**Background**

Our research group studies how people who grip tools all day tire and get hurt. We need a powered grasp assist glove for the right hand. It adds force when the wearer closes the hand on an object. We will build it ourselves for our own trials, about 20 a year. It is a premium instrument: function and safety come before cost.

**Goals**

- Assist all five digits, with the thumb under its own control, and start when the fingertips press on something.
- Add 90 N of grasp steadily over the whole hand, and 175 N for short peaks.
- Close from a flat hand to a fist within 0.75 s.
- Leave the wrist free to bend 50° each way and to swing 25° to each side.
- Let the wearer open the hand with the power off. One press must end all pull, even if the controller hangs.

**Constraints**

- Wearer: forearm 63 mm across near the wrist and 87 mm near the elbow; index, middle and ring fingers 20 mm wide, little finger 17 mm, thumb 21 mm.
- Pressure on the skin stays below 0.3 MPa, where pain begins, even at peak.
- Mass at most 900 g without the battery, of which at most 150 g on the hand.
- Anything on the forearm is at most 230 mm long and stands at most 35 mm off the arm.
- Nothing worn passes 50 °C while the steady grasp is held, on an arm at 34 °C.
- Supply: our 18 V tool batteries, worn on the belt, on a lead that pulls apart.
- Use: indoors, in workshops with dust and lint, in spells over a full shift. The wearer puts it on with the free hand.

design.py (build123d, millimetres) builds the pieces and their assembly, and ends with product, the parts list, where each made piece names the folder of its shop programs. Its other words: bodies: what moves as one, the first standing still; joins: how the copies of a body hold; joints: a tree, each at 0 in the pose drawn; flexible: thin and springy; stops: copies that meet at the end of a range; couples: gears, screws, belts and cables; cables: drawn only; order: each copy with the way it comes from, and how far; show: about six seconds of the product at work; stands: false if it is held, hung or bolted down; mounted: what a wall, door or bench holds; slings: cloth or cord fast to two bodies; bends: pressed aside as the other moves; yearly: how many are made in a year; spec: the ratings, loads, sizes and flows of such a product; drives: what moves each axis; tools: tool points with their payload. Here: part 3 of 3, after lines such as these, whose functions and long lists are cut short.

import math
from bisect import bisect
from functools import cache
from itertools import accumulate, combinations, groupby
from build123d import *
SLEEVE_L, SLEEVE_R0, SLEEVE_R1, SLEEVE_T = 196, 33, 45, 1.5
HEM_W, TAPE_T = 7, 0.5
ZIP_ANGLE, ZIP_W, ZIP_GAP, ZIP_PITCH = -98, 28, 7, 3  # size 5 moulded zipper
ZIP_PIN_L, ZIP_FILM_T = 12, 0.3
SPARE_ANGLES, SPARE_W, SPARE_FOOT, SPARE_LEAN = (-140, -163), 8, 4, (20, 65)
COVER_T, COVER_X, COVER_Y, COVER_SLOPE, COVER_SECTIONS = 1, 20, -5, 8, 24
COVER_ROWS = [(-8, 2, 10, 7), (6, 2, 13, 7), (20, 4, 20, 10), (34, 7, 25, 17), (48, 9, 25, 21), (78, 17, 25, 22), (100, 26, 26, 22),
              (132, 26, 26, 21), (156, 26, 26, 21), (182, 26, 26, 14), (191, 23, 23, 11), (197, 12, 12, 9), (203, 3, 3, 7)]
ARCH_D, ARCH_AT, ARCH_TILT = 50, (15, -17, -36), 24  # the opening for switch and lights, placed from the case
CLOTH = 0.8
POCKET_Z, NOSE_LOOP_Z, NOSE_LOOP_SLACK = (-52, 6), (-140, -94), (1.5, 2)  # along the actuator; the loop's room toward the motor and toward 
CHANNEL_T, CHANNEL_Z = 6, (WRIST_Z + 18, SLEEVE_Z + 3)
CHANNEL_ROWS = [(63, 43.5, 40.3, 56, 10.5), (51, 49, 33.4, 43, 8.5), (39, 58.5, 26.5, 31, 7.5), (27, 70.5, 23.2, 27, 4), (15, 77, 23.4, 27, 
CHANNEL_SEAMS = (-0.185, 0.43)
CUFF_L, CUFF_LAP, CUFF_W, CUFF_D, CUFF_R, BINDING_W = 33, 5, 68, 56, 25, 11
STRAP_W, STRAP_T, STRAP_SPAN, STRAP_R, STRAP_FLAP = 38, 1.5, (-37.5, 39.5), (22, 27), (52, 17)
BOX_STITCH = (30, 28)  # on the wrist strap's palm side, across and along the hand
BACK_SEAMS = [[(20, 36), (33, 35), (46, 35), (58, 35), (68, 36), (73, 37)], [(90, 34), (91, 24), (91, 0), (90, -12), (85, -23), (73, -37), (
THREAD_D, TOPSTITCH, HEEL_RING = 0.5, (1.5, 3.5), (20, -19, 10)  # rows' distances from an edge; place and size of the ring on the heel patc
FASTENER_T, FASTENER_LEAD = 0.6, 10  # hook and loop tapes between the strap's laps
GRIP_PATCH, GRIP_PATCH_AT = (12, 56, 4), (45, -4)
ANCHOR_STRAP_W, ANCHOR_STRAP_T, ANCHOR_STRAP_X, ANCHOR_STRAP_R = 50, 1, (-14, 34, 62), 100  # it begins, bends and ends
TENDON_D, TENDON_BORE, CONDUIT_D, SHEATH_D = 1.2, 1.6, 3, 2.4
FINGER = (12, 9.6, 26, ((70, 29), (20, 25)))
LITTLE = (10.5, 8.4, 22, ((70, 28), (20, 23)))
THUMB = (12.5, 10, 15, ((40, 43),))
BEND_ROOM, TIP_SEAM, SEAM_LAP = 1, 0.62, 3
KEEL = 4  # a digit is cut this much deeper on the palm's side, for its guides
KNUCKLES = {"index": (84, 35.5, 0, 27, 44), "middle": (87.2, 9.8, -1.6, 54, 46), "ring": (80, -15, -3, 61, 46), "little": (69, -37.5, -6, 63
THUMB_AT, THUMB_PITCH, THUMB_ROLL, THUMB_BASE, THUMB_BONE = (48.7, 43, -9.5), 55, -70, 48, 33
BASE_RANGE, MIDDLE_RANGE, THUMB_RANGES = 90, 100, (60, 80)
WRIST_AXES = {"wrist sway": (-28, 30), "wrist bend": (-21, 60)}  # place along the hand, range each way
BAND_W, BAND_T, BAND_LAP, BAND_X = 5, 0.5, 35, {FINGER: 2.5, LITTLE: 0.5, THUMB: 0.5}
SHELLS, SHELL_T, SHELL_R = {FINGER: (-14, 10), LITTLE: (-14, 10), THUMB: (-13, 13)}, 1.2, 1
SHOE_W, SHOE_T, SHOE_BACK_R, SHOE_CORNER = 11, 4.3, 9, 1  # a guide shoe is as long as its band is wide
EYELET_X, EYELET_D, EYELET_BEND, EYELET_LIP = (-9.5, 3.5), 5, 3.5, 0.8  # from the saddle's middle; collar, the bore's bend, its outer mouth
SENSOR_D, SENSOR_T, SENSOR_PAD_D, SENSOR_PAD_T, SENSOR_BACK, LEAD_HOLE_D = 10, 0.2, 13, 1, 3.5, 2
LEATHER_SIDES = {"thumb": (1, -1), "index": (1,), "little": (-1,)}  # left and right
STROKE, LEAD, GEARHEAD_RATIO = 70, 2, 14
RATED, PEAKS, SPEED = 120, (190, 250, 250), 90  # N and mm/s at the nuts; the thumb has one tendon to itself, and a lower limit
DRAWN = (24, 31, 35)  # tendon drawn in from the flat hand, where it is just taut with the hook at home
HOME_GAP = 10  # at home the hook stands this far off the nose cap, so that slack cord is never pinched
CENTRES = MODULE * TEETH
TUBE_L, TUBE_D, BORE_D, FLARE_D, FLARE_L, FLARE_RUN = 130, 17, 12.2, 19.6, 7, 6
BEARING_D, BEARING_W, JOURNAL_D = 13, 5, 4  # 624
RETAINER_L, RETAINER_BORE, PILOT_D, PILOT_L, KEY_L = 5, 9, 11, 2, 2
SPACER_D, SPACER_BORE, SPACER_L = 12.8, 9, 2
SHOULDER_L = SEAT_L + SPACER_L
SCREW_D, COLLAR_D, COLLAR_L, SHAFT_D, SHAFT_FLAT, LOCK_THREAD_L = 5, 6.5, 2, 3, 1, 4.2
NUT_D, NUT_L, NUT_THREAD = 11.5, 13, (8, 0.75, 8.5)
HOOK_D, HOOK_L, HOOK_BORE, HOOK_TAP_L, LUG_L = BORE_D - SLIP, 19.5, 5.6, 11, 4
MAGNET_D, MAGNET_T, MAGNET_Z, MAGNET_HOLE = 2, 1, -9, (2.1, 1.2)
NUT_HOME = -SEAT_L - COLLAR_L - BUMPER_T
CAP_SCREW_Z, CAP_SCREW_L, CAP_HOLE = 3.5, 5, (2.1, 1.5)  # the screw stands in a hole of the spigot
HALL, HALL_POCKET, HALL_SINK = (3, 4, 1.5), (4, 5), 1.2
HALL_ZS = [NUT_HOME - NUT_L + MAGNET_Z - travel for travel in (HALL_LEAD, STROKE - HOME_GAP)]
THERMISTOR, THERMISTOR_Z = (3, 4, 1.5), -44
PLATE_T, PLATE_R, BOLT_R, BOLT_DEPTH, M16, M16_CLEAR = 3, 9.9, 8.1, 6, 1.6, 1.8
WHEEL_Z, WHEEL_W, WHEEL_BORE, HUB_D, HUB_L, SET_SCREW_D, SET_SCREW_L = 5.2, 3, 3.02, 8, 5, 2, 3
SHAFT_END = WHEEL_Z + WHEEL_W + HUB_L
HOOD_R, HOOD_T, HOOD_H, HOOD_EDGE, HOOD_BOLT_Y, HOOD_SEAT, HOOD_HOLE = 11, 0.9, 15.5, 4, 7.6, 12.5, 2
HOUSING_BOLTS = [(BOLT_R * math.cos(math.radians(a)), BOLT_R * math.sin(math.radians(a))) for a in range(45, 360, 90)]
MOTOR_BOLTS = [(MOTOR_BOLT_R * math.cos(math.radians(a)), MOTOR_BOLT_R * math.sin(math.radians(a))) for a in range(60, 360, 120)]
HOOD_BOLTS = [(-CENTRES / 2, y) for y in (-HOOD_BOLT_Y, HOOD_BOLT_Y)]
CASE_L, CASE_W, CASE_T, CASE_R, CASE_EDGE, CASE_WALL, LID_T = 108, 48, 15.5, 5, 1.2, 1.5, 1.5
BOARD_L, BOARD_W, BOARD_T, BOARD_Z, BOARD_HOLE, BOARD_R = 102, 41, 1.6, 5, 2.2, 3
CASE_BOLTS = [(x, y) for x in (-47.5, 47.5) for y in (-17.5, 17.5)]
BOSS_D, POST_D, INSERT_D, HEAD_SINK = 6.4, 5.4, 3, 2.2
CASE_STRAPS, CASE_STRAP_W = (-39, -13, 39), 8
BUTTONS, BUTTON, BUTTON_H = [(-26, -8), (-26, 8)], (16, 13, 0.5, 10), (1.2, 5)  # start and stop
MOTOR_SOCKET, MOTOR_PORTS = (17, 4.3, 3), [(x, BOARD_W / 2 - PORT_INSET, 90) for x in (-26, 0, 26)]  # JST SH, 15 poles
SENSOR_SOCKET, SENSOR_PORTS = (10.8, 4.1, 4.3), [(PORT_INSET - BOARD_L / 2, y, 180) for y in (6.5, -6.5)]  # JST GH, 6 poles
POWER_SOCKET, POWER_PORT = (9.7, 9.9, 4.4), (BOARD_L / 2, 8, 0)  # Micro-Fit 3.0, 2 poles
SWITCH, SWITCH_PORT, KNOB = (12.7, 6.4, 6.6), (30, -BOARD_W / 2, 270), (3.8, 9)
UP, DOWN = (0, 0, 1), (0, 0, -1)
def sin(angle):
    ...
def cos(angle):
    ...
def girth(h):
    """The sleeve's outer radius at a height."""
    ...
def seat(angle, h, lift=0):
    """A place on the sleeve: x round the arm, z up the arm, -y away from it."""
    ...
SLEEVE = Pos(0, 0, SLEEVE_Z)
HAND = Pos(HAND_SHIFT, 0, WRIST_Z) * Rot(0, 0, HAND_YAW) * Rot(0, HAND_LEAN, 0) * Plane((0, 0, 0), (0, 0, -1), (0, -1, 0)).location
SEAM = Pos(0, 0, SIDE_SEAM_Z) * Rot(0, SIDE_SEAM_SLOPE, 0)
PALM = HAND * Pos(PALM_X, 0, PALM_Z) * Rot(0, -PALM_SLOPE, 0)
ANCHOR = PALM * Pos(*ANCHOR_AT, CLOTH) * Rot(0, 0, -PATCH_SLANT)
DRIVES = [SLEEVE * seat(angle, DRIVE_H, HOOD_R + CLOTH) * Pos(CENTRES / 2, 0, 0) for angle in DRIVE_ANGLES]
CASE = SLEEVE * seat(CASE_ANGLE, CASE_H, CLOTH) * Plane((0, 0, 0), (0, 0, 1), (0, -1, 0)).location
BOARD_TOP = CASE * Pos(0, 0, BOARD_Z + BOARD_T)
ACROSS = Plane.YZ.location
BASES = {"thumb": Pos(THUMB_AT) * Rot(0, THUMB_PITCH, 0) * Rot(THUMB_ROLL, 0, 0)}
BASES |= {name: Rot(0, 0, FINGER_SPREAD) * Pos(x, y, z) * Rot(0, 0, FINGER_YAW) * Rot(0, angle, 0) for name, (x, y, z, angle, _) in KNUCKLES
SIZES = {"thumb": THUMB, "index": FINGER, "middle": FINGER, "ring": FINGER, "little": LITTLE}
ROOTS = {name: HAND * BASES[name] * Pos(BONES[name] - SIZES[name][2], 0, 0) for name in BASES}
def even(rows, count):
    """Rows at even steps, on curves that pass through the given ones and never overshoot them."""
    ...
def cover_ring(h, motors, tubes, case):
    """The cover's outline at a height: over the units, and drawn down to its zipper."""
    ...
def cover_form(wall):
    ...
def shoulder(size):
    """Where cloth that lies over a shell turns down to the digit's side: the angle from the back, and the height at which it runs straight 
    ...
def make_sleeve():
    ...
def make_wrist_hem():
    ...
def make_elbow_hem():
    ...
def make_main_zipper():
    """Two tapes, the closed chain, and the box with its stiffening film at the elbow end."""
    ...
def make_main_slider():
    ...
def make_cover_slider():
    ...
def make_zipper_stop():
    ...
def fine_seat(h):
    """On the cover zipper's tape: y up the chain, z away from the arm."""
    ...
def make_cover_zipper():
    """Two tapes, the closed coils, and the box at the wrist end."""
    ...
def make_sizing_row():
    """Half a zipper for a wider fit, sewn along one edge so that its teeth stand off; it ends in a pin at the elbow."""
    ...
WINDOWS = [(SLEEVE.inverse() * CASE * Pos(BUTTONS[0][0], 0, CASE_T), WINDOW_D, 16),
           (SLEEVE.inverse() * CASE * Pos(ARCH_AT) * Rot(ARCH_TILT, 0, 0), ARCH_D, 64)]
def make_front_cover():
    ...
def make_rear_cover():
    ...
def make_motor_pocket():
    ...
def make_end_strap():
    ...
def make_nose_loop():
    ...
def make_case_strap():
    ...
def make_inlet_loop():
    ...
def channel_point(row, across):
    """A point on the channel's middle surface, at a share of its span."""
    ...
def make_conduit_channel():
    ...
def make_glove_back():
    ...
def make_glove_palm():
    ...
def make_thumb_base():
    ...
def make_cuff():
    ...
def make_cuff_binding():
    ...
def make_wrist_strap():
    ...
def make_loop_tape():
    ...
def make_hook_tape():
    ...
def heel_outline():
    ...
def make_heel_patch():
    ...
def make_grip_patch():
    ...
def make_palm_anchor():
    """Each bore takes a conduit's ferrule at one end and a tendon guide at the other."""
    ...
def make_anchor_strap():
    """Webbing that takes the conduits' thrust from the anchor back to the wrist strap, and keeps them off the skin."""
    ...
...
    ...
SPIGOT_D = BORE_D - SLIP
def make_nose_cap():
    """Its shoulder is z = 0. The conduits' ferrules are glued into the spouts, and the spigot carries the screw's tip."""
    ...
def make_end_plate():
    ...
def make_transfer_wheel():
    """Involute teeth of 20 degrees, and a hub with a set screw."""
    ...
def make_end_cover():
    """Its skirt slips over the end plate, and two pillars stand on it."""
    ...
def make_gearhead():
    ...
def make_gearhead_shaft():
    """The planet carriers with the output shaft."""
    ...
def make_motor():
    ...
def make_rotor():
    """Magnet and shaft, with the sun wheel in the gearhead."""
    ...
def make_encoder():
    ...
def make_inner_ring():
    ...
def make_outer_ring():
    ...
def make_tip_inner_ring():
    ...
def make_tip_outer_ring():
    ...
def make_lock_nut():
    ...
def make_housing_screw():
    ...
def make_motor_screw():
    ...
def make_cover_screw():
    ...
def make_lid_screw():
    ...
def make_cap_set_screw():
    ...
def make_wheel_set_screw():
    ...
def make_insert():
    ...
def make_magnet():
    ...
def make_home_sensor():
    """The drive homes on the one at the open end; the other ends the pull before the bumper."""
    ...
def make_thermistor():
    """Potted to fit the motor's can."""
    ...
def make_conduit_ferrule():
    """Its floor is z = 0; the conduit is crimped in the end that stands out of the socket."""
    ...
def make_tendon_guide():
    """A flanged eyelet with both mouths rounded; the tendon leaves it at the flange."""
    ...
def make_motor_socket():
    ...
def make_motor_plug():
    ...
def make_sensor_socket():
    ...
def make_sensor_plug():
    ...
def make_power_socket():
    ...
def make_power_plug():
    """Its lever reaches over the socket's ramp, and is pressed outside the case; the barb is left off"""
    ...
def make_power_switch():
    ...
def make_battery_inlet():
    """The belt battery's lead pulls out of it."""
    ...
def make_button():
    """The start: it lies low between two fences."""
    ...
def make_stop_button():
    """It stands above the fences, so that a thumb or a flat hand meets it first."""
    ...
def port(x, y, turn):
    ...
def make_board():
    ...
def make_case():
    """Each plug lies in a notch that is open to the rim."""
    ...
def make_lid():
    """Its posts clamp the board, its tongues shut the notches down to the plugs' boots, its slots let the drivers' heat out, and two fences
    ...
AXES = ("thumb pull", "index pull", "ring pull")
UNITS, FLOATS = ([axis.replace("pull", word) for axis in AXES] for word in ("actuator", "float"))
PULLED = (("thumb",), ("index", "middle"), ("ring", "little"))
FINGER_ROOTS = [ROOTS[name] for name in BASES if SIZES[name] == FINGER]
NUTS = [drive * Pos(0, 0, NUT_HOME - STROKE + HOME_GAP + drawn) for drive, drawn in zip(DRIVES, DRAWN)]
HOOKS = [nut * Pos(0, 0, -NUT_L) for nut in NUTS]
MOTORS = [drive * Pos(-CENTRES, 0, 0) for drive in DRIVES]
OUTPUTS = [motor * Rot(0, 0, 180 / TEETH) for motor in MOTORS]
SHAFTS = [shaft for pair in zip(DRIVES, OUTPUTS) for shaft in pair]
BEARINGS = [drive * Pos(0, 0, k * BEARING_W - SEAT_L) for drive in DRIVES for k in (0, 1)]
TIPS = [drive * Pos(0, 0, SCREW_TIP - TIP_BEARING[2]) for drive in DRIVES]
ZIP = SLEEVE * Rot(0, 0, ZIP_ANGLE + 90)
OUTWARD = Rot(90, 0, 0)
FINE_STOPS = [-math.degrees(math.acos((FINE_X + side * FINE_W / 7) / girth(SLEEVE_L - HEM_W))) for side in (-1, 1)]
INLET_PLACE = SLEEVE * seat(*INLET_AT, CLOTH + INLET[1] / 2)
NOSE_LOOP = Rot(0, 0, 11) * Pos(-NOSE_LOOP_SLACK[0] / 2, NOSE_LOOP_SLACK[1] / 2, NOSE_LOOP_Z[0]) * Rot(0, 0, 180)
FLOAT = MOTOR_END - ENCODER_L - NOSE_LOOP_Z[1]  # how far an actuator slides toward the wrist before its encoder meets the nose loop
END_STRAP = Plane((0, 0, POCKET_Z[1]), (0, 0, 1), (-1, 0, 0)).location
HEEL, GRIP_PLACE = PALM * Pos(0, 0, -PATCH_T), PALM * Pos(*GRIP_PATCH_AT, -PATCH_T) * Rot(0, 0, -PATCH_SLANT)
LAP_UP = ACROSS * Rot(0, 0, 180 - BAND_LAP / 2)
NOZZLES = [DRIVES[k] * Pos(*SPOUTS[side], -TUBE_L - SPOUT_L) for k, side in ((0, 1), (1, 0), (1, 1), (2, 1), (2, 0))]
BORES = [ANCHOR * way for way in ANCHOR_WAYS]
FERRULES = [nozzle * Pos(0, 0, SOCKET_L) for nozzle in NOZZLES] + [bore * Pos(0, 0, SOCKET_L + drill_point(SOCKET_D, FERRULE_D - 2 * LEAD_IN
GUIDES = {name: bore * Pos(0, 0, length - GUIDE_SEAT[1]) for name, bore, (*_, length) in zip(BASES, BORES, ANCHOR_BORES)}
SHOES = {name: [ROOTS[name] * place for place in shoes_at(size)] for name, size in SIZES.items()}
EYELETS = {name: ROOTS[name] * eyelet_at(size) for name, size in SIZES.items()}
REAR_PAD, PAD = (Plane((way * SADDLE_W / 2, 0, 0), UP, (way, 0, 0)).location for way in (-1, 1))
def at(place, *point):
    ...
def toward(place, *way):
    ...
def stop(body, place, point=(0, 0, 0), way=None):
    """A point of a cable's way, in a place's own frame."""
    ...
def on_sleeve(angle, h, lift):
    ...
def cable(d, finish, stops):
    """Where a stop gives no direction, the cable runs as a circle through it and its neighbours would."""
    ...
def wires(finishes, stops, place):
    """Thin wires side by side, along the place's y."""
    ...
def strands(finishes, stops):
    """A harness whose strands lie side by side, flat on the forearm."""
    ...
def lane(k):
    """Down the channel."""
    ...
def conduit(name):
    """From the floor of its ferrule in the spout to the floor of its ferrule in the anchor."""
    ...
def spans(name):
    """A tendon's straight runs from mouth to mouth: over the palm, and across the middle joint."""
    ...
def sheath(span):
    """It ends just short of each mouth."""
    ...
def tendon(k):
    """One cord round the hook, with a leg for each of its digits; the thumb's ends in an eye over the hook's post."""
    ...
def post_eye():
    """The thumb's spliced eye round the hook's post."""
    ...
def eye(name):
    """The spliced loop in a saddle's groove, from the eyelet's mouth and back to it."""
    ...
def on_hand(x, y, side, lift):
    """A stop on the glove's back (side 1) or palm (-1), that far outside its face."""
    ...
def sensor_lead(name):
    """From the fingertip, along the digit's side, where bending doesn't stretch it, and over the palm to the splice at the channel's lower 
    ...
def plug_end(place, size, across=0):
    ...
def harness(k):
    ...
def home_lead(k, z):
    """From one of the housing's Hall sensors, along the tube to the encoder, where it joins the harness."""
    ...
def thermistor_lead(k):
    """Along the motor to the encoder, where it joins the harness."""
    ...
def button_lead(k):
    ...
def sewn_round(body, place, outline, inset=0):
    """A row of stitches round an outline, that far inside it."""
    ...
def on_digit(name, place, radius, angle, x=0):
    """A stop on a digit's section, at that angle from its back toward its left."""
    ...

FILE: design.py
def sensor_ring(name):
    size, ring = SIZES[name], (SENSOR_D + SENSOR_PAD_D) / 4
    radius = size[0] + SENSOR_T + SENSOR_PAD_T + THREAD_D / 2
    return [on_digit(name, sensor_at(size) * Pos(0, 0, KEEL), radius, 180 + math.degrees(ring * sin(a) / radius), ring * cos(a)) for a in range(0, 361, 30)]


def blue_stitching():
    """Two rows round each patch, a ring on the heel and on each fingertip, and the seams of the back."""
    heel, grip = (place * Pos(0, 0, -THREAD_D / 2) for place in (HEEL, GRIP_PLACE))
    return [*(sewn_round("glove", place, outline, inset) for place, outline in ((heel, heel_outline()), (grip, RectangleRounded(*GRIP_PATCH))) for inset in TOPSTITCH),
            sewn_round("glove", heel * Pos(*HEEL_RING[:2]), Circle(HEEL_RING[2] / 2)), *map(sensor_ring, BASES),
            *([on_hand(x, y, 1, THREAD_D / 2) for x, y in even(seam, 24)] for seam in BACK_SEAMS)]


def digit_stitching(name):
    """Along the front pad's edge, and along each leather side from band to band."""
    size, lift, (bend, _) = SIZES[name], THREAD_D / 2, SIZES[name][3][0]
    pad = [on_digit(name, saddle_at(size), size[0] + SHELL_T + CLOTH + lift, shoulder(size)[0] * k / 3, SHELLS[size][1]) for k in range(-3, 4)]
    radius, sweep_r = size[0] - CLOTH + lift, size[0] + KEEL + BEND_ROOM
    knuckle = [Pos(size[2] - crook(size), 0, -sweep_r) * Rot(0, bend * k / 4, 0) * Pos(0, 0, sweep_r) for k in range(5)]
    places = [(f"{name} first bone", Pos(BAND_X[size] + BAND_W, 0, 0)), *((f"{name} {'first' if k < 2 else 'second'} bone", place) for k, place in enumerate(knuckle))]
    y = size[1] + TOPSTITCH[0] / 2
    return [pad, *([stop(body, ROOTS[name] * place, (0, side * y, math.sqrt(radius ** 2 - y ** 2))) for body, place in places] for side in LEATHER_SIDES.get(name, ()))]


def on_cover(start, way):
    """The stop on the cover's face that lies that way from a point of the sleeve's frame."""
    point, normal = max(cover_form(0).find_intersection_points(Axis(start, way)), key=lambda hit: hit[0].dot(Vector(way)))
    return stop("sleeve", SLEEVE, point + normal * THREAD_D / 2)


def cover_stitching():
    """The cover's hems, its long edges and its seam, and the bindings of window and arch."""
    inset, outside = TOPSTITCH[0], lambda p: stop("sleeve", SLEEVE, p + Vector(p.X, p.Y).normalized() * THREAD_D / 2)
    rings = [sorted(cover_ring(*row), key=lambda p: math.atan2(-p.X, p.Y)) for row in even(COVER_ROWS, COVER_SECTIONS) if 0 < row[0] < SLEEVE_L - inset]
    crossing = lambda ring, past: next(a + (b - a) * (past(a) / (past(a) - past(b))) for a, b in zip(ring, ring[1:]) if past(a) < 0 <= past(b))
    rows = [[outside(p) for p in ring] for ring in (rings[0], rings[-1])]
    rows += [[outside(crossing(ring, past)) for ring in rings] for past in (lambda p: p.X - COVER_X - inset, lambda p: COVER_X + inset - p.X, lambda p: COVER_Y + inset - p.Y)]
    rows += [[on_cover(at(place, (d / 2 + inset) * sin(a), -(d / 2 + inset) * cos(a), 0), toward(place, *UP)) for a in range(0, 361, 20)] for place, d, _ in WINDOWS]
    arch = Plane(SLEEVE * WINDOWS[1][0])
    on_cloth = lambda spot: spot[1].X > COVER_X or spot[1].Y > COVER_Y and math.hypot(*tuple(arch.to_local_coords(spot[1]))[:2]) > ARCH_D / 2
    return [list(run) for row in rows for kept, run in groupby(row, on_cloth) if kept]


def pocket_stitching(drive):
    """The hems of a motor pocket, over its outer half."""
    r = HOOD_R + CLOTH + THREAD_D / 2
    half = [((a > 90) * -CENTRES + r * cos(a), -r * sin(a)) for a in (30, 60, 89, 91, 120, 150)]
    return [[stop("sleeve", drive, (x, y, z)) for x, y in half] for z in (POCKET_Z[0] + TOPSTITCH[1], POCKET_Z[1] - TOPSTITCH[1])]


def black_stitching():
    """Along the main zipper's tapes and the channel's lanes, round the cuff's binding, and on the strap: across its end, and a crossed box."""
    lift, back_r = THREAD_D / 2, STRAP_R[1]
    flap = HAND * ACROSS * Pos(STRAP_SPAN[0] + back_r, CUFF_D / 2 - back_r) * Rot(0, 0, STRAP_FLAP[0]) * Pos(TOPSTITCH[1] - STRAP_FLAP[1], back_r + 2 * (STRAP_T + FASTENER_T) + lift)
    tape = lambda h, x: on_sleeve(ZIP_ANGLE + math.degrees(math.asin(x / girth(h))), h, TAPE_T + lift)
    over = lambda row, across: channel_point(row, across) + (channel_point(row, across + 0.01) - channel_point(row, across - 0.01)).cross(Vector(UP)).normalized() * (CHANNEL_T / 2 + lift)
    box = [stop("glove", HAND, (x * BOX_STITCH[1] / 2, sum(STRAP_SPAN) / 2 + y * BOX_STITCH[0] / 2, -CUFF_D / 2 - 2 * (STRAP_T + FASTENER_T) - lift)) for x in (-1, 1) for y in (-1, 1)]
    return [*([tape(h, side * (ZIP_W / 2 - inset)) for h in (TOPSTITCH[0], SLEEVE_L - HEM_W - ZIP_PIN_L)] for side in (-1, 1) for inset in TOPSTITCH),
            *([("cuff", over(row, across), None) for row in even(CHANNEL_ROWS, 17)[1:9]] for across in CHANNEL_SEAMS),
            sewn_round("cuff", HAND * Pos(BINDING_W - CUFF_L - TOPSTITCH[0], 0, 0) * ACROSS, RectangleRounded(CUFF_W + THREAD_D, CUFF_D + THREAD_D, CUFF_R + lift)),
            [stop("glove", flap, (0, 0, side * (STRAP_W / 2 - TOPSTITCH[0]))) for side in (-1, 1)], *map(list, combinations(box, 2)),
            *(row for name in BASES for row in digit_stitching(name)), *(row for drive in DRIVES for row in pocket_stitching(drive)), *cover_stitching()]


# The sensors' bundle lies in a loose bight below the case, which pays out as the wrist bends
SENSOR_BUNDLE = [plug_end(SENSOR_PORTS[0], SENSOR_SOCKET), *(on_sleeve(*spot) for spot in ((116, 31, 7.5), (131, 27, 3.5), (137, 19, 2.5), (126, 13, 2.5), (108, 16, 3), (90, 15, 4))), *lane(5)]
BATTERY_LEADS = [[plug_end(POWER_PORT, POWER_SOCKET, y / 2), stop("sleeve", INLET_PLACE, (-y, 0, 0), (0, 0, 1))] for y in (-2.5, 2.5)]

if __name__ == "__main__":
    zipper_stop = make_zipper_stop()
    copies = lambda piece, places: [place * piece for place in places]
    each = lambda piece, *places: [drive * place * piece for drive in DRIVES for place in places or [Location()]]
    assembly = Compound(children=[
        ZIP * make_sleeve(),  # Sleeve-1
        ZIP * make_wrist_hem(),  # Wrist hem-1
        ZIP * make_elbow_hem(),  # Elbow hem-1
        ZIP * make_main_zipper(),  # Main zipper-1
        SLEEVE * seat(ZIP_ANGLE, 4.3, TAPE_T) * OUTWARD * make_main_slider(),  # Main slider-1
        *copies(zipper_stop, [SLEEVE * seat(ZIP_ANGLE + a, HEM_W + 1.6, TAPE_T) * OUTWARD for a in (-12, 12)]),  # Main zipper stop
        SLEEVE * make_cover_zipper(),  # Cover zipper-1
        SLEEVE * fine_seat(SLEEVE_L - HEM_W - 10.5) * make_cover_slider(),  # Cover slider-1
        *copies(zipper_stop, [SLEEVE * seat(a, SLEEVE_L - HEM_W - 1.6, TAPE_T) * OUTWARD for a in FINE_STOPS]),  # Cover zipper stop
        *copies(make_sizing_row(), [SLEEVE * Rot(0, 0, a + 90) for a in SPARE_ANGLES]),  # Sizing row
        *copies(zipper_stop, [SLEEVE * seat(a + 3.5, HEM_W + 3, TAPE_T) * OUTWARD for a in SPARE_ANGLES]),  # Sizing row stop
        SLEEVE * make_front_cover(),  # Front cover-1
        SLEEVE * make_rear_cover(),  # Rear cover-1
        *each(make_motor_pocket(), Pos(-CENTRES / 2, 0, POCKET_Z[0]) * Rot(0, 0, 180)),  # Motor pocket
        *each(make_end_strap(), END_STRAP),  # End strap
        *each(make_nose_loop(), NOSE_LOOP),  # Nose loop
        *copies(make_case_strap(), [CASE * Pos(x - CASE_STRAP_W / 2, 0, CASE_T / 2) * ACROSS for x in CASE_STRAPS]),  # Case strap
        INLET_PLACE * Rot(0, 0, 180) * Pos(0, 0, 2) * make_inlet_loop(),  # Inlet loop-1
        make_conduit_channel(),  # Conduit channel-1
        HAND * SEAM * make_glove_back(),  # Glove back-1
        HAND * SEAM * make_glove_palm(),  # Glove palm-1
        HAND * SEAM * make_thumb_base(),  # Thumb base-1
        HAND * Pos(-CUFF_L, 0, 0) * ACROSS * make_cuff(),  # Cuff-1
        HAND * Pos(-CUFF_L - 0.5, 0, 0) * ACROSS * make_cuff_binding(),  # Cuff binding-1
        HAND * Pos(-STRAP_W / 2, 0, 0) * ACROSS * make_wrist_strap(),  # Wrist strap-1
        HAND * Pos(-STRAP_W / 2, 0, 0) * ACROSS * make_loop_tape(),  # Loop tape-1
        HAND * Pos(-STRAP_W / 2, 0, 0) * ACROSS * make_hook_tape(),  # Hook tape-1
        HEEL * make_heel_patch(),  # Heel patch-1
        GRIP_PLACE * make_grip_patch(),  # Grip patch-1
        ANCHOR * make_palm_anchor(),  # Palm anchor-1
        HAND * Pos(0, ANCHOR_STRAP_W / 2, 0) * OUTWARD * make_anchor_strap(),  # Anchor strap-1
        HAND * Pos(0, ANCHOR_STRAP_W, 0) * OUTWARD * make_palm_pad(),  # Palm pad-1
        *copies(make_conduit_ferrule(), FERRULES),  # Conduit ferrule
        *copies(make_tendon_guide(), GUIDES.values()),  # Tendon guide
        *copies(make_guide_shoe(), [shoe * ACROSS for shoes in SHOES.values() for shoe in shoes]),  # Guide shoe
        *copies(make_shoe_cushion(), [shoe * Pos(BAND_W / 2, 0, SHOE_T) for shoes in SHOES.values() for shoe in shoes]),  # Shoe cushion
        *copies(make_tendon_eyelet(), EYELETS.values()),  # Tendon eyelet
        *copies(make_eyelet_cushion(), [eyelet * Pos(sum(EYELET_X) / 2, 0, SHOE_T) for eyelet in EYELETS.values()]),  # Eyelet cushion
        *copies(make_finger_gusset(), FINGER_ROOTS),  # Finger gusset
        *copies(make_finger_back(), FINGER_ROOTS),  # Finger back
        *copies(make_finger_palm(), FINGER_ROOTS),  # Finger palm
        *copies(make_finger_tip(), FINGER_ROOTS),  # Finger tip
        *copies(make_finger_root_band(), FINGER_ROOTS),  # Finger root band
        FINGER_ROOTS[0] * make_index_outer_side(),  # Index outer side-1
        *copies(make_finger_left_side(), FINGER_ROOTS[1:]),  # Finger left side
        *copies(make_finger_right_side(), FINGER_ROOTS),  # Finger right side
        *copies(make_finger_band(), [root * bands_at(FINGER)[0] * LAP_UP for root in FINGER_ROOTS]),  # Finger band
        *copies(make_finger_saddle_band(), [root * bands_at(FINGER)[1] * LAP_UP for root in FINGER_ROOTS]),  # Finger saddle band
        *copies(make_finger_rear_pad(), [root * saddle_at(FINGER) * REAR_PAD for root in FINGER_ROOTS]),  # Finger rear pad
        *copies(make_finger_pad(), [root * saddle_at(FINGER) * PAD for root in FINGER_ROOTS]),  # Finger pad
        *copies(make_finger_saddle(), [root * saddle_at(FINGER) for root in FINGER_ROOTS]),  # Finger saddle
        *copies(make_finger_sensor(), [root * sensor_at(FINGER) for root in FINGER_ROOTS]),  # Finger sensor
        *copies(make_finger_sensor_pad(), [root * sensor_at(FINGER) for root in FINGER_ROOTS]),  # Finger sensor pad
        ROOTS["little"] * make_little_gusset(),  # Little gusset-1
        ROOTS["little"] * make_little_back(),  # Little back-1
        ROOTS["little"] * make_little_palm(),  # Little palm-1
        ROOTS["little"] * make_little_tip(),  # Little tip-1
        ROOTS["little"] * make_little_root_band(),  # Little root band-1
        ROOTS["little"] * make_little_left_side(),  # Little left side-1
        ROOTS["little"] * make_little_outer_side(),  # Little outer side-1
        ROOTS["little"] * bands_at(LITTLE)[0] * LAP_UP * make_little_band(),  # Little band-1
        ROOTS["little"] * bands_at(LITTLE)[1] * LAP_UP * make_little_saddle_band(),  # Little saddle band-1
        ROOTS["little"] * saddle_at(LITTLE) * REAR_PAD * make_little_rear_pad(),  # Little rear pad-1
        ROOTS["little"] * saddle_at(LITTLE) * PAD * make_little_pad(),  # Little pad-1
        ROOTS["little"] * saddle_at(LITTLE) * make_little_saddle(),  # Little saddle-1
        ROOTS["little"] * sensor_at(LITTLE) * make_little_sensor(),  # Little sensor-1
        ROOTS["little"] * sensor_at(LITTLE) * make_little_sensor_pad(),  # Little sensor pad-1
        ROOTS["thumb"] * make_thumb_gusset(),  # Thumb gusset-1
        ROOTS["thumb"] * make_thumb_back(),  # Thumb back-1
        ROOTS["thumb"] * make_thumb_palm(),  # Thumb palm-1
        ROOTS["thumb"] * make_thumb_tip(),  # Thumb tip-1
        ROOTS["thumb"] * make_thumb_root_band(),  # Thumb root band-1
        ROOTS["thumb"] * make_thumb_left_side(),  # Thumb left side-1
        ROOTS["thumb"] * make_thumb_right_side(),  # Thumb right side-1
        ROOTS["thumb"] * bands_at(THUMB)[0] * LAP_UP * make_thumb_band(),  # Thumb band-1
        ROOTS["thumb"] * bands_at(THUMB)[1] * LAP_UP * make_thumb_saddle_band(),  # Thumb saddle band-1
        *copies(make_thumb_pad(), [ROOTS["thumb"] * saddle_at(THUMB) * place for place in (PAD, REAR_PAD)]),  # Thumb pad
        ROOTS["thumb"] * saddle_at(THUMB) * make_thumb_saddle(),  # Thumb saddle-1
        ROOTS["thumb"] * sensor_at(THUMB) * make_thumb_sensor(),  # Thumb sensor-1
        ROOTS["thumb"] * sensor_at(THUMB) * make_thumb_sensor_pad(),  # Thumb sensor pad-1
        *each(make_housing()),  # Housing
        *each(make_heat_bridge()),  # Heat bridge
        *each(make_nose_cap(), Pos(0, 0, -TUBE_L)),  # Nose cap
        *each(make_cap_set_screw(), Pos(CAP_HOLE[1] - SPIGOT_D / 2 - CAP_SCREW_L, 0, CAP_SCREW_Z - TUBE_L) * Rot(0, -90, 0)),  # Cap set screw

        *each(make_ball_screw()),  # Ball screw
        *copies(make_ball_nut(), NUTS),  # Ball nut
        *copies(make_hook(), HOOKS),  # Hook
        *copies(make_magnet(), [hook * Pos(MAGNET_HOLE[1] - HOOK_D / 2, 0, MAGNET_Z) * Rot(0, -90, 0) for hook in HOOKS]),  # Magnet
        *each(make_home_sensor(), *(Pos(HALL_SINK - TUBE_D / 2, 0, z) * Rot(0, -90, 0) for z in HALL_ZS)),  # Home sensor
        *each(make_bumper(), Pos(0, 0, NUT_HOME)),  # Bumper
        *copies(make_inner_ring(), BEARINGS),  # Inner ring
        *copies(make_outer_ring(), BEARINGS),  # Outer ring
        *copies(make_tip_inner_ring(), TIPS),  # Tip inner ring
        *copies(make_tip_outer_ring(), TIPS),  # Tip outer ring
        *each(make_lock_nut(), Pos(0, 0, -RETAINER_L - SPACER_L)),  # Lock nut
        *each(make_spacer(), Pos(0, 0, -SHOULDER_L), Pos(0, 0, -RETAINER_L - SPACER_L)),  # Spacer
        *each(make_retainer()),  # Retainer
        *each(make_end_plate()),  # End plate
        *each(make_housing_screw(), *(Pos(x, y, PLATE_T) for x, y in HOUSING_BOLTS)),  # Housing screw
        *copies(make_gearhead(), MOTORS),  # Gearhead
        *copies(make_gearhead_shaft(), OUTPUTS),  # Gearhead shaft
        *copies(make_motor(), MOTORS),  # Motor
        *copies(make_rotor(), MOTORS),  # Rotor
        *copies(make_encoder(), MOTORS),  # Encoder
        *each(make_thermistor(), Pos(-CENTRES, 0, THERMISTOR_Z)),  # Thermistor
        *each(make_motor_screw(), *(Pos(x - CENTRES, y, PLATE_T) for x, y in MOTOR_BOLTS)),  # Motor screw
        *copies(make_transfer_wheel(), [shaft * Pos(0, 0, WHEEL_Z) for shaft in SHAFTS]),  # Transfer wheel
        *copies(make_wheel_set_screw(), [shaft * Pos(0, SHAFT_FLAT + SET_SCREW_L, SHAFT_END - HUB_L / 2) * Rot(-90, 0, 0) for shaft in SHAFTS]),  # Wheel set screw
        *each(make_end_cover()),  # End cover
        *each(make_cover_screw(), *(Pos(x, y, HOOD_SEAT) for x, y in HOOD_BOLTS)),  # Cover screw
        CASE * make_case(),  # Case-1
        *copies(make_insert(), [CASE * Pos(x, y, BOARD_Z) for x, y in CASE_BOLTS]),  # Insert
        CASE * Pos(0, 0, BOARD_Z) * make_board(),  # Board-1
        *copies(make_motor_socket(), [BOARD_TOP * port(*p) for p in MOTOR_PORTS]),  # Motor socket
        *copies(make_motor_plug(), [BOARD_TOP * port(*p) for p in MOTOR_PORTS]),  # Motor plug
        *copies(make_sensor_socket(), [BOARD_TOP * port(*p) for p in SENSOR_PORTS]),  # Sensor socket
        *copies(make_sensor_plug(), [BOARD_TOP * port(*p) for p in SENSOR_PORTS]),  # Sensor plug
        BOARD_TOP * port(*POWER_PORT) * make_power_socket(),  # Power socket-1
        BOARD_TOP * port(*POWER_PORT) * make_power_plug(),  # Power plug-1
        BOARD_TOP * port(*SWITCH_PORT) * make_power_switch(),  # Power switch-1
        CASE * make_lid(),  # Lid-1
        *copies(make_lid_screw(), [CASE * Pos(x, y, CASE_T - HEAD_SINK) for x, y in CASE_BOLTS]),  # Lid screw
        CASE * Pos(*BUTTONS[0], CASE_T) * make_button(),  # Button-1
        CASE * Pos(*BUTTONS[1], CASE_T) * make_stop_button(),  # Stop button-1
        INLET_PLACE * make_battery_inlet(),  # Battery inlet-1
    ])


# ---- Product

BLUE, BLACK, WHITE, DARK = "#2446b8 fabric", "#1c1c1e fabric", "#ececec fabric", "#2a2a2c fabric"
NYLON = "#202022 plastic"


def made(finish, material, *names):
    return {name: {"folder": name.lower().replace(" ", "_"), "material": material, "finish": finish} for name in names}


def bought(what, **parts):
    return {name.replace("_", " "): {"bought": what, **more} for name, more in parts.items()}


def thread(male, d, pitch, start, end):
    return {"male": male, "d": d, "pitch": pitch, "from": list(start), "to": list(end)}


def some(piece, k, count=1):
    """The copies of a piece that belong to the k-th actuator or finger."""
    return [f"{piece}-{count * k + n + 1}" for n in range(count)]


def digit_parts(name):
    """The copies of one digit."""
    k = list(BASES).index(name)
    kind, n = ("Finger", k - 1) if SIZES[name] == FINGER else (name.title(), 0)
    parts = {part: f"{kind} {part}-{n + 1}" for part in ("gusset", "root band", *PANELS, "tip", "pad", "rear pad", "saddle", "sensor", "sensor pad")}
    if kind == "Finger":
        parts["left side"] = f"Finger left side-{n}" if n else "Index outer side-1"
    if kind == "Little":
        parts["right side"] = "Little outer side-1"
    if kind == "Thumb":
        parts["rear pad"] = "Thumb pad-2"
    before = sum(len(SHOES[other]) for other in list(BASES)[:k])
    shoes, cushions = ([f"{piece}-{before + m + 1}" for m in range(len(SHOES[name]))] for piece in ("Guide shoe", "Shoe cushion"))
    return parts | {"bands": some(f"{kind} band", n) + some(f"{kind} saddle band", n), "shoes": shoes, "cushions": cushions, "guide": f"Tendon guide-{k + 1}", "eyelet": f"Tendon eyelet-{k + 1}",
                    "eyelet cushion": f"Eyelet cushion-{k + 1}", "ferrules": [f"Conduit ferrule-{k + 1}", f"Conduit ferrule-{len(NOZZLES) + k + 1}"]}


def put(names, place=None, way=None, travel=30, **more):
    step = {"put": [names] if isinstance(names, str) else names, **more}
    return step | {"from": list(toward(place, *way)), "travel": travel} if place else step


PANELS, KEYPAD = ("back", "palm", "left side", "right side"), ["Button-1", "Stop button-1"]
# What each actuator carries that neither turns nor slides in it, and how many of each
FIXED = {**dict.fromkeys(("Housing", "Heat bridge", "Nose cap", "Cap set screw", "Bumper", "Tip outer ring", "Retainer", "End plate", "Gearhead", "Motor", "Encoder", "Thermistor", "End cover"), 1),
         "Home sensor": 2, "Outer ring": 2, "Spacer": 2, "Cover screw": 2, "Motor screw": 3, "Housing screw": 4}
bodies = {"sleeve": [], "cuff": ["Cuff-1", "Cuff binding-1", "Conduit channel-1"],
          "glove": [f"{name}-1" for name in ("Glove back", "Glove palm", "Thumb base", "Wrist strap", "Loop tape", "Hook tape", "Heel patch", "Grip patch", "Palm anchor", "Anchor strap", "Palm pad")]}
# The conduits keep their length, and their way grows by 20 mm as the wrist bends back, and by 26 mm as it swings too: each actuator floats that far in its pocket, and its conduits carry the pull's reaction.
# The channel is sewn to the cuff alone and goes with them; when the wrist bends forward they bow out in it.
joints = [{"name": name, "type": "hinge", "on": on, "moves": moves, "at": at(HAND, x, 0, 0), "axis": toward(HAND, *axis), "range": [-span, span], "flexes": cloth, "holds_by": "hand"}
          for (name, (x, span)), on, moves, axis, cloth in zip(WRIST_AXES.items(), ("sleeve", "cuff"), ("cuff", "glove"), (UP, (0, 1, 0)), ("Conduit channel-1", "Cuff-1"))]
joins = [["Sleeve-1", name, "sew"] for name in ("Wrist hem-1", "Elbow hem-1", "Main zipper-1", "Cover zipper-1", "Sizing row-1", "Sizing row-2", "Inlet loop-1")]
joins += [[a + "-1", b + "-1", "sew"] for a, b in (
    ("Front cover", "Cover zipper"), ("Front cover", "Rear cover"), ("Rear cover", "Wrist hem"), ("Rear cover", "Elbow hem"),
    ("Conduit channel", "Cuff"), ("Glove back", "Glove palm"), ("Glove back", "Thumb base"), ("Glove palm", "Thumb base"), ("Cuff", "Glove back"), ("Cuff", "Cuff binding"),
    ("Wrist strap", "Glove palm"), ("Loop tape", "Wrist strap"), ("Hook tape", "Wrist strap"),
    ("Heel patch", "Glove palm"), ("Grip patch", "Glove palm"), ("Anchor strap", "Cuff"), ("Palm pad", "Anchor strap"))]
# The anchor is also stitched through its six holes to palm and strap, and the strap's edges are stitched on through the wrist strap
joins += [["Palm anchor-1", other, "glue"] for other in ("Glove palm-1", "Anchor strap-1")]
# The case straps are elastic, lapped by a tenth when sewn: they grip like a press, and stretch to let their unit out
joins += [[strap, other, how] for strap in some("Case strap", 0, 3) for other, how in (("Sleeve-1", "sew"), ("Case-1", "press"))]
joins += [[key, "Lid-1", "glue"] for key in KEYPAD] + [["Battery inlet-1", "Inlet loop-1", "glue"]]
joins += [[insert, "Case-1", "press"] for insert in some("Insert", 0, 4)]  # knurled and melted in
SOCKETS = [*some("Motor socket", 0, 3), *some("Sensor socket", 0, 2), "Power socket-1"]
joins += [[name, "Board-1", "solder"] for name in (*SOCKETS, "Power switch-1")]
joins += [[name, name.replace("socket", "plug"), "press"] for name in SOCKETS]  # held by their contacts and latches
couples, drives, stops, slings, bends, order = [], [], [], [], [], []

for k, (axis, unit, drive) in enumerate(zip(AXES, UNITS, DRIVES)):
    one = lambda piece: f"{piece}-{k + 1}"
    wheels, wheel_screws, inner, outer, spacers, halls = (some(piece, k, 2) for piece in ("Transfer wheel", "Wheel set screw", "Inner ring", "Outer ring", "Spacer", "Home sensor"))
    bodies |= {unit: [name for piece, count in FIXED.items() for name in some(piece, k, count)] + [digit_parts(name)["ferrules"][0] for name in PULLED[k]],
               f"{axis} nut": [one("Ball nut"), one("Hook"), one("Magnet")],
               f"{axis} screw": [one("Ball screw"), *inner, one("Tip inner ring"), one("Lock nut"), wheels[0], wheel_screws[0]],
               f"{axis} output": [one("Gearhead shaft"), wheels[1], wheel_screws[1]], f"{axis} rotor": [one("Rotor")]}
    # The pocket is elastic, and its grip on the end cover carries the actuator's 1.8 N
    joints.append({"name": FLOATS[k], "type": "slide", "on": "sleeve", "moves": unit, "at": at(drive), "axis": toward(drive, *UP), "range": [-FLOAT, 0],
                   "holds_by": [one("Motor pocket"), one("End cover")]})
    # The cover is stretch fabric, and the actuator lifts it at the end of the float, most at the hem; the last actuator lies under its seam
    bends += [[cover, part] for cover in ("Front cover-1", "Rear cover-1")[:1 + (drive is DRIVES[-1])]
              for part in (*map(one, ("Housing", "Nose cap", "Motor", "Encoder")), *(digit_parts(name)["ferrules"][0] for name in PULLED[k]))]
    ends = [-HOME_GAP - DRAWN[k], STROKE - HOME_GAP - DRAWN[k]]
    joints.append({"name": axis, "type": "slide", "on": unit, "moves": f"{axis} nut", "at": at(NUTS[k]), "axis": toward(drive, *UP), "range": ends})
    joints += [{"name": f"{axis} {part}", "type": "hinge", "on": unit, "moves": f"{axis} {part}", "at": at(place), "axis": toward(drive, *UP)}
               for part, place in (("screw", drive), ("output", MOTORS[k]), ("rotor", MOTORS[k]))]
    stops += [{"joint": joint, "at": end, "between": [one(a), one(b)]} for joint, end, a, b in (
        (axis, ends[0], "Hook", "Nose cap"), (axis, ends[1], "Ball nut", "Bumper"), (FLOATS[k], -FLOAT, "Encoder", "Nose loop"), (FLOATS[k], 0, "End cover", "End strap"))]
    couples += [{"follows": f"{axis} screw", "drive": axis, "ratio": -360 / LEAD, "between": [one("Ball screw"), one("Ball nut")], "unit": True},
                {"follows": f"{axis} output", "drive": f"{axis} screw", "ratio": -1, "between": wheels[::-1]},
                {"follows": f"{axis} rotor", "drive": f"{axis} output", "ratio": GEARHEAD_RATIO, "between": [one("Rotor"), one("Gearhead shaft")], "unit": True}]
    # 4.5 mN m an ampere, through 14:1 and a lead of 2 at 68% efficiency, are 135 N an ampere; 38000 rpm. The screw can still be driven backward.
    # The winding's 1.3 ohms take 1 W at the rated pull. At rest friction carries half of the pull and the current is halved: 0.26 W, and 1.1 W at 250 N.
    # Through the heat bridge the whole actuator's 135 cm2 shed it, at some 11 K/W under the cover: on an arm of 34 C the can stays at 46 C.
    drives.append({"joint": axis, "by": [one("Motor"), one("Rotor")], "rated": RATED, "peak": PEAKS[k], "speed": SPEED, "brake": False})
    # Hook, lock nut and every screw of the actuator go in with anaerobic thread lock
    # Ball screw, bore and guide grooves take a film of synthetic lithium grease, NLGI 2, before the spindle goes in; the wheels' teeth take it with PTFE, before the end cover
    joins += [[one("Magnet"), one("Hook"), "glue"], *([hall, one("Housing"), "glue"] for hall in halls), [one("Bumper"), spacers[0], "glue"],
              [one("Thermistor"), one("Motor"), "glue"], [one("Heat bridge"), one("Housing"), "glue"], [one("Tip outer ring"), one("Nose cap"), "press"]]
    joins += [[one("Motor pocket"), "Sleeve-1", "sew"], [one("Nose loop"), "Sleeve-1", "sew"], [one("End strap"), one("Motor pocket"), "sew"]]
    order += [
        {"group": one("front bearing"), "steps": [put([inner[0], outer[0]]), put(spacers[0], drive, DOWN, 5), put(one("Bumper"), drive, DOWN, 5)]},
        {"group": one("spindle"), "steps": [
            put([one("Ball screw"), one("Ball nut")]), put(one("Hook"), drive, DOWN, 80), put(one("Magnet"), drive, (-1, 0, 0), 5),
            put("@" + one("front bearing"), drive, UP, 35), put([inner[1], outer[1]], drive, UP), put(one("Lock nut"), drive, UP, 25)]},
        {"group": one("motor plate"), "steps": [
            put([one(part) for part in ("Gearhead", "Gearhead shaft", "Motor", "Rotor", "Encoder")]), put(one("Thermistor"), drive, (0, 1, 0), 5),
            put(one("End plate"), drive, UP, 20), put(some("Motor screw", k, 3), drive, UP, 10)]},
        {"group": one("nose"), "steps": [put(one("Nose cap")), put([one("Tip inner ring"), one("Tip outer ring")], drive, UP, 10),
                                         put([digit_parts(name)["ferrules"][0] for name in PULLED[k]], drive, DOWN, 10)]},
        {"group": one("actuator"), "steps": [
            put(one("Housing")), put([*halls, one("Heat bridge")], drive, (-1, 0, 0), 5), put("@" + one("spindle"), drive, UP, 135), put(spacers[1], drive, UP, 25),
            put(one("Retainer"), drive, UP, 25), put("@" + one("nose"), drive, DOWN, 15), put(one("Cap set screw"), drive, (-1, 0, 0), 8),
            put("@" + one("motor plate"), drive, UP, 80), put(some("Housing screw", k, 4), drive, UP, 12),
            put(wheels[0], drive, UP, 12), put(wheel_screws[0], drive, (0, 1, 0), 6), put(wheels[1], drive, UP, 12), put(wheel_screws[1], OUTPUTS[k], (0, 1, 0), 6),
            put(one("End cover"), drive, UP, 20), put(some("Cover screw", k, 2), drive, UP, 16)]}]
    for name in PULLED[k]:
        part, root, size = digit_parts(name), ROOTS[name], SIZES[name]
        first, second = f"{name} first bone", f"{name} second bone"
        poses = (THUMB_BASE if name == "thumb" else KNUCKLES[name][3], size[3][0][0])
        ranges = THUMB_RANGES if name == "thumb" else (BASE_RANGE, MIDDLE_RANGE)
        bodies |= {first: [part["gusset"], part["root band"], part["bands"][0], *part["shoes"], *part["cushions"]],
                   second: [part[p] for p in (*PANELS, "pad", "rear pad", "saddle", "tip", "eyelet", "eyelet cushion", "sensor", "sensor pad")] + part["bands"][1:]}
        for joint, on, moves, place, pose, span, cloth in (
                (f"{name} base", "glove", first, HAND * BASES[name], poses[0], ranges[0], part["gusset"]),
                (f"{name} middle", first, second, root * bones(size)[0], poses[1], ranges[1], part["back"])):
            joints.append({"name": joint, "type": "hinge", "on": on, "moves": moves, "at": at(place), "axis": toward(place, 0, 1, 0), "range": [-pose, span - pose], "flexes": cloth})
            # A fist takes 33 to 43 mm of the 60 beyond home. The current limit ends the pull; the rest is for stretch under load and for other hands.
            # To let go, the drive keeps a light pull and gives way as the hand opens, so that no cord lies slack beside the screw.
            couples.append({"follows": joint, "drive": axis, "ratio": pose / DRAWN[k], "cable": True})
        bodies["glove"] += [part["ferrules"][1], part["guide"]]
        bends.append(["Glove palm-1", part["shoes"][0]])  # the palm's leather is sewn to the gusset, and folds at the crease as the digit closes
        slings += [[part["gusset"], "glove", first], *([part[p], first, second] for p in PANELS)]
        joins += [[part[a], part[b], "sew"] for a, b in (
            ("gusset", "back"), ("gusset", "palm"), ("back", "left side"), ("back", "right side"), ("palm", "left side"), ("palm", "right side"), ("tip", "back"),
            ("tip", "palm"), *((pad, side) for pad in ("pad", "rear pad") for side in PANELS[2:]), ("root band", "gusset"), ("eyelet", "palm"), ("sensor pad", "palm"))]
        joins += [[part[a], part[b], "glue"] for a, b in (("saddle", "pad"), ("saddle", "rear pad"), ("saddle", "palm"), ("sensor", "palm"), ("sensor pad", "sensor"), ("eyelet cushion", "eyelet"))]
        joins += [[part["gusset"], "Glove palm-1", "sew"], [part["bands"][0], part["back"], "sew"], *([band, part["palm"], "sew"] for band in part["bands"])]
        joins += [[band, part[under], "sew"] for band, under in zip(part["bands"], ("gusset", "rear pad"))]
        # Each shoe is glued in place, and then whipped through its two holes round its band
        joins += [[shoe, part[under], "glue"] for shoe, under in zip(part["shoes"], ("root band", "palm"))] + [[*pair, "glue"] for pair in zip(part["cushions"], part["shoes"])]
        joins += [[part["ferrules"][0], one("Nose cap"), "glue"], [part["ferrules"][1], "Palm anchor-1", "glue"], [part["guide"], "Palm anchor-1", "glue"]]
        order += [{"group": f"{name} root", "steps": [
            put(part["root band"]), put(part["shoes"][0], root, UP, 5), put(part["cushions"][0], root, UP, 5), put(part["gusset"], root, (1, 0, 0), 45)]},
                  {"group": name, "steps": [
            put(part["palm"]), put(part["sensor"], root * sensor_at(size), DOWN, 5), put(part["sensor pad"], root * sensor_at(size), DOWN, 5),
            put(part["eyelet"], EYELETS[name], UP, 8), *(put(shoe, root, UP, 8) for shoe in part["shoes"][1:]),
            put(part["tip"], root * crease(size), UP, 40), put([part["left side"], part["right side"]], root * crease(size), UP, 40),
            put(part["eyelet cushion"], EYELETS[name], UP, 5), *(put(foam, root, UP, 5) for foam in part["cushions"][1:]),
            put(part["back"], root * bones(size)[0] * Rot(0, -25, 0), UP, 20), put(f"@{name} root", root, (-1, 0, 0), 10),
            # The empty digit is drawn through its saddle, whose ends are then set round the eyelet's collar and glued to the leather
            put(part["saddle"], path=[list(toward(root * saddle_at(size), *move)) for move in ((0, 0, -EYELET_OUT), (50, 0, 0))]),
            put([part["pad"], part["rear pad"]], root * saddle_at(size), UP, 15), *(put(band, in_place="wound") for band in part["bands"])]}]

order += [
    {"group": "board", "steps": [put("Board-1"), put([*SOCKETS, "Power switch-1"], CASE, UP, 10)]},
    {"group": "electronics", "steps": [
        put("Case-1"), put(some("Insert", 0, 4), CASE, UP, 20), put("@board", CASE, UP, 20),
        put(some("Motor plug", 0, 3), CASE, (0, 1, 0), 10), put(some("Sensor plug", 0, 2), CASE, (-1, 0, 0), 10), put("Power plug-1", CASE, (1, 0, 0), 15),
        put("Lid-1", CASE, UP, 15), put(some("Lid screw", 0, 4), CASE, UP, 16), put(KEYPAD, CASE, UP, 5)]},
    {"group": "anchor", "steps": [
        put("Palm anchor-1"), *(put(digit_parts(name)["ferrules"][1], bore, DOWN, 10) for name, bore in zip(BASES, BORES)),
        *(put(digit_parts(name)["guide"], bore, UP, 6) for name, bore in zip(BASES, BORES))]},
    {"group": "glove", "steps": [
        put("Glove palm-1"), put(["Heel patch-1", "Grip patch-1"], PALM, DOWN, 10), put("@anchor", PALM, UP, 40),
        put("Anchor strap-1", HAND, UP, 10), put("Palm pad-1", HAND, UP, 10), put("Thumb base-1", HAND, (0, 1, 0), 20),
        put("Glove back-1", HAND, UP, 30), *(put("@" + name, ROOTS[name], (1, 0, 0), 30) for name in BASES), put("Cuff-1", HAND, (-1, 0, 0), 15),
        put("Cuff binding-1", in_place="wound"), *(put(f"{name}-1", in_place="wound") for name in ("Wrist strap", "Loop tape", "Hook tape"))]},
    put("Sleeve-1"), put(["Wrist hem-1", "Elbow hem-1"], in_place="wound"),
    put(["Main zipper-1", "Main slider-1", *some("Main zipper stop", 0, 2)], ZIP, (0, -1, 0), 15), put(["Cover zipper-1", "Cover slider-1", *some("Cover zipper stop", 0, 2)], SLEEVE, (0.4, -1, 0), 15),
    put(some("Sizing row", 0, 2) + some("Sizing row stop", 0, 2), SLEEVE, (-1, -0.5, 0), 15)]
for k, drive in enumerate(DRIVES):
    order += [put([f"Motor pocket-{k + 1}", f"Nose loop-{k + 1}"], drive, (0, -1, 0), 30), put(f"@actuator-{k + 1}", drive, UP, 170), put(f"End strap-{k + 1}", drive, UP, 15)]
order += [put("@electronics", CASE, UP, 25), put(some("Case strap", 0, 3), in_place="wound"), put("Inlet loop-1", INLET_PLACE, (0, -1, 0), 10), put("Battery inlet-1", INLET_PLACE, UP, 25),
          put("Conduit channel-1", SLEEVE * seat(CHANNEL_ROWS[0][1], 0), (0, -1, 0), 20), put("@glove", HAND, (1, 0, 0), 45),
          put("Rear cover-1", SLEEVE, (-0.3, 1, 0), 70), put("Front cover-1", SLEEVE, (1, 0, 0), 60)]

OPEN = {axis: -drawn for axis, drawn in zip(AXES, DRAWN)}
BENT_BACK, LEVEL = ({"wrist bend": -angle} | dict.fromkeys(FLOATS, -FLOAT * angle / WRIST_AXES["wrist bend"][1]) for angle in (30, 0))
GRIP, FIST = dict.fromkeys(AXES, 0), dict(zip(AXES, (2, 8, 9)))

product = {
    "name": "RoboGlove powered grasp assist glove",
    "yearly": 20,
    "pieces": {
        **made(DARK, "fabric", "Sleeve", "Front cover", "Rear cover"),
        **made(BLACK, "fabric", "Wrist hem", "Elbow hem", "Motor pocket", "End strap", "Nose loop", "Case strap", "Inlet loop", "Conduit channel",
               "Cuff binding", "Wrist strap", "Anchor strap", "Finger band", "Little band", "Thumb band", "Finger root band", "Little root band", "Thumb root band",
               "Finger saddle band", "Little saddle band", "Thumb saddle band"),
        **made("#2a2a2c foam", "foam", "Palm pad", "Shoe cushion", "Eyelet cushion"),
        **made(BLUE, "fabric", "Glove back", "Thumb base", "Cuff", "Finger gusset", "Finger back", "Finger tip", "Little gusset", "Little back", "Little tip",
               "Thumb gusset", "Thumb back", "Thumb tip"),
        **made(WHITE, "fabric", "Finger left side", "Finger right side", "Little left side"),
        **made("#18181a leather", "leather", "Glove palm", "Heel patch", "Grip patch", "Finger palm", "Finger pad", "Finger sensor pad", "Index outer side", "Little outer side",
               "Little palm", "Little pad", "Little sensor pad", "Thumb palm", "Thumb left side", "Thumb right side", "Thumb pad", "Thumb sensor pad",
               "Finger rear pad", "Little rear pad"),
        **made(NYLON, "PA12", "Finger saddle", "Little saddle", "Thumb saddle", "Tendon eyelet", "End cover", "Case", "Lid"),
        **made("black anodised aluminium", "aluminium 7075-T6", "Housing", "Nose cap", "End plate", "Palm anchor", "Guide shoe"),
        **made("aluminium", "aluminium 7075-T6", "Retainer", "Spacer"),
        **made("aluminium", "aluminium 6061-T6", "Heat bridge"),
        **made("brass", "brass C360", "Hook"),
        **made("stainless steel", "stainless steel 303", "Transfer wheel"),
        **made("black rubber", "rubber NBR", "Bumper"),
        **made("#1d3f6e plastic", "FR4", "Board"),
        **bought("size 5 moulded open-end zipper, 196 mm", Main_zipper={"finish": NYLON, "material": "fabric", "grams": 5},
                 Main_slider={"finish": "blackened steel", "grams": 3}, Main_zipper_stop={"finish": "chrome", "grams": 0.1}),
        **bought("size 3 coil open-end zipper, 182 mm", Cover_zipper={"finish": NYLON, "material": "fabric", "grams": 2}, Cover_slider={"finish": "blackened steel", "grams": 1},
                 Cover_zipper_stop={"finish": "chrome", "grams": 0.1}),
        **bought("size 5 moulded zipper tape, one side, 180 mm", Sizing_row={"finish": NYLON, "material": "fabric", "grams": 2.5}, Sizing_row_stop={"finish": "chrome", "grams": 0.1}),
        **bought("sew-on hook tape, 38 mm", Hook_tape={"finish": BLACK, "material": "fabric", "grams": 1.5}),
        **bought("sew-on loop tape, 38 mm", Loop_tape={"finish": BLACK, "material": "fabric", "grams": 1.5}),
        **bought("thin-film piezoresistive force sensor, 10 mm", Finger_sensor={"finish": "#8a8f96 plastic", "grams": 0.1, "flexible": True}),
        **bought("thin-film piezoresistive force sensor, 10 mm, medium tail", Little_sensor={"finish": "#8a8f96 plastic", "grams": 0.1, "flexible": True}),
        **bought("crimp ferrule for 3 mm conduit, stainless, 3.6 x 8", Conduit_ferrule={"finish": "stainless steel", "material": "stainless steel 304", "grams": 0.2}),
        **bought("polished zirconia flanged eyelet guide, 2 x 3.2 x 7.5", Tendon_guide={"finish": "white ceramic", "material": "ceramic", "grams": 0.1}),
        **bought("thin-film piezoresistive force sensor, 10 mm, short tail", Thumb_sensor={"finish": "#8a8f96 plastic", "grams": 0.1, "flexible": True}),
        **bought("ball screw 5 x 2 with machined ends and sleeve nut",
                 Ball_screw={"finish": "steel", "grams": 19, "threads": [thread(True, JOURNAL_D, 0.5, (0, 0, LOCK_THREAD_L - RETAINER_L - SPACER_L), (0, 0, -RETAINER_L - SPACER_L - 1))]},
                 Ball_nut={"finish": "steel", "grams": 10, "threads": [thread(True, *NUT_THREAD[:2], (0, 0, -NUT_L), (0, 0, -NUT_L - NUT_THREAD[2]))]}),
        **bought("brushless gear motor 16 mm, 18 V 30 W, 1.3 ohm, with high-speed planetary gearbox 14:1, Hall sensors and encoder",
                 Motor={"finish": "black paint", "grams": 28}, Rotor={"finish": "steel", "grams": 8}, Encoder={"finish": "grey plastic", "grams": 3}, Gearhead_shaft={"finish": "steel", "grams": 10},
                 Gearhead={"finish": "steel", "grams": 15, "threads": [thread(False, M16, 0.35, (x, y, 0), (x, y, -4)) for x, y in MOTOR_BOLTS]}),
        **bought("BEARING 624", Inner_ring={}, Outer_ring={}),
        **bought("miniature ball bearing MR62, 2 x 6 x 2.5", Tip_inner_ring={"finish": "steel", "grams": 0.1}, Tip_outer_ring={"finish": "steel", "grams": 0.2}),
        **bought("ISO4032 M4x0.5", Lock_nut={}), **bought("ISO4026 M2x5", Cap_set_screw={}), **bought("ISO4026 M2x3", Wheel_set_screw={}), **bought("MAGNET 2x1", Magnet={}),
        **bought("ISO4762 M1.6x8", Housing_screw={}), **bought("ISO4762 M1.6x6", Motor_screw={}), **bought("ISO4762 M1.6x12", Cover_screw={}),
        **bought("ISO4762 M2x12", Lid_screw={}), **bought("INSERT M2x4", Insert={}),
        **bought("Hall effect sensor 3.3 V, flat case 4 x 3", Home_sensor={"finish": "black plastic", "grams": 0.1}),
        **bought("linear PTC thermistor 10k, TMP61, potted with leads", Thermistor={"finish": "black plastic", "grams": 0.1}),
        **bought("JST SH socket, 15 poles, 1 A each", Motor_socket={"finish": "white plastic", "grams": 0.4}),
        **bought("JST SH plug, 15 poles, 1 A each, with boot", Motor_plug={"finish": "dark grey plastic", "grams": 0.2}),
        **bought("JST GH socket, 6 poles", Sensor_socket={"finish": "white plastic", "grams": 0.3}),
        **bought("JST GH plug, 6 poles, with boot", Sensor_plug={"finish": "white plastic", "grams": 0.2}),
        **bought("Micro-Fit 3.0 socket, 2 poles, 8 A", Power_socket={"finish": "white plastic", "grams": 0.4}),
        **bought("Micro-Fit 3.0 plug, 2 poles, 8 A", Power_plug={"finish": "white plastic", "grams": 0.3}),
        **bought("slide switch 28 V 6 A, right angle", Power_switch={"finish": "light grey plastic", "grams": 2}),
        **bought("self-adhesive membrane push button, 10 mm dome", Button={"finish": "dark grey plastic", "grams": 0.3}),
        **bought("self-adhesive push button, normally closed, red 10 mm cap", Stop_button={"finish": "red plastic", "grams": 0.6}),
        **bought("XT30 pull-apart battery connector, 15 A", Battery_inlet={"finish": "black plastic", "grams": 1.5}),
    },
    "bodies": bodies, "joins": joins, "joints": joints, "stops": stops, "couples": couples, "drives": drives, "slings": slings, "bends": bends,

    # 18 V, 2.9 A, 5.3 A at peak: belt battery, battery inlet, red and black leads, power plug, fuse F1, power switch (which cuts all power), drivers U1 to U3.
    # 5 V, 0.2 A from converter U4: sensor amplifiers, regulator U5.
    # 3.3 V, 0.15 A from U5: gate array U7, controller U8, stop latch U15 with comparators U16 and buffers U17, analogue converter, lights, encoders, Hall sensors, thermistors.
    # Motors 1 to 3 (0.9 A; each driver's comparator holds the peak to 1.4, 1.85 and 1.85 A): drivers U1 to U3, by the coloured harnesses on J1 to J3.
    # The same harnesses bring each encoder and its two home sensors to U7, and each thermistor to U8 and U16: the lights warn at 50 C, and the pull is eased from 55 C.
    # Five fingertip sensors: amplifiers U10 and U11, by the white bundle on J4. Stop and start: their white leads on J5, the stop's on poles 1 and 2, the start's on 5 and 6.
    # The stop is a closed loop. If it is pressed or a lead breaks, or a motor reaches 60 C, U16 clears U15, which cuts all three drivers without the controller;
    # the hand then opens the glove. Only a new press of the start, a second or more after all is well again, sets U15; U8 reads it and drops its standing command.
    "cables": [
        *(cable(TENDON_D, "#e6dcb8 fabric", tendon(k)) for k in range(3)),
        *(cable(TENDON_D, "#e6dcb8 fabric", stops) for stops in (post_eye(), *map(eye, BASES))),
        *(cable(CONDUIT_D, "stainless steel", conduit(name)) for name in BASES),  # close-wound, lined with PTFE
        *(cable(SHEATH_D, BLACK, sheath(span)) for name in BASES for span in spans(name)),  # a soft PTFE braid that gathers, between tendon and skin
        *(strand for k in range(3) for strand in strands(("orange", "green", "red"), harness(k))),
        *(wire for k, drive in enumerate(DRIVES) for z in HALL_ZS for wire in wires(("red", "black", "blue"), home_lead(k, z), drive)),
        *(wire for k, drive in enumerate(DRIVES) for wire in wires(("black", "yellow"), thermistor_lead(k), drive * Rot(0, 0, 90))),
        cable(2.5, "white plastic", SENSOR_BUNDLE),
        *(wire for name in BASES for wire in wires(("white", "white"), sensor_lead(name), ROOTS[name])),
        *(wire for k in range(2) for wire in wires(("white", "white"), button_lead(k), CASE)),
        *(cable(1.6, finish, lead) for finish, lead in zip(("red plastic", "black plastic"), BATTERY_LEADS)),
        *(cable(THREAD_D, finish, row) for finish, rows in (("#3a55c4 fabric", blue_stitching()), ("#38383c fabric", black_stitching())) for row in rows)],
    "order": order,  # each tendon is laid round its hook before the nose goes on, and threaded and spliced before the covers
    "show": [{"move": OPEN, "seconds": 1}, {"move": {AXES[1]: 0}, "seconds": 0.6}, {"move": {AXES[2]: 0}, "seconds": 0.6}, {"move": {AXES[0]: 0}, "seconds": 0.6},
             {"move": FIST | BENT_BACK, "seconds": 1}, {"move": OPEN | LEVEL, "seconds": 1.2}, {"move": GRIP, "seconds": 1}],
    # Conduits and guides take a quarter to a third of the pull. On levers of 11 to 15 mm about the base joints the digits press with 100 N in all, and 195 N at peak.
    "tools": [{"on": digit_parts(name)["saddle"], "at": at(ROOTS[name] * saddle_at(SIZES[name])), "payload_kg": 3} for name in ("thumb", "middle", "ring")],
    "stands": False, "mounted": ["Sleeve-1"],  # it is worn on the forearm
    "spec": {"grams": 770, "volts": 18, "loads": [{"joint": drive["joint"], "newtons": drive["peak"]} for drive in drives]},
}
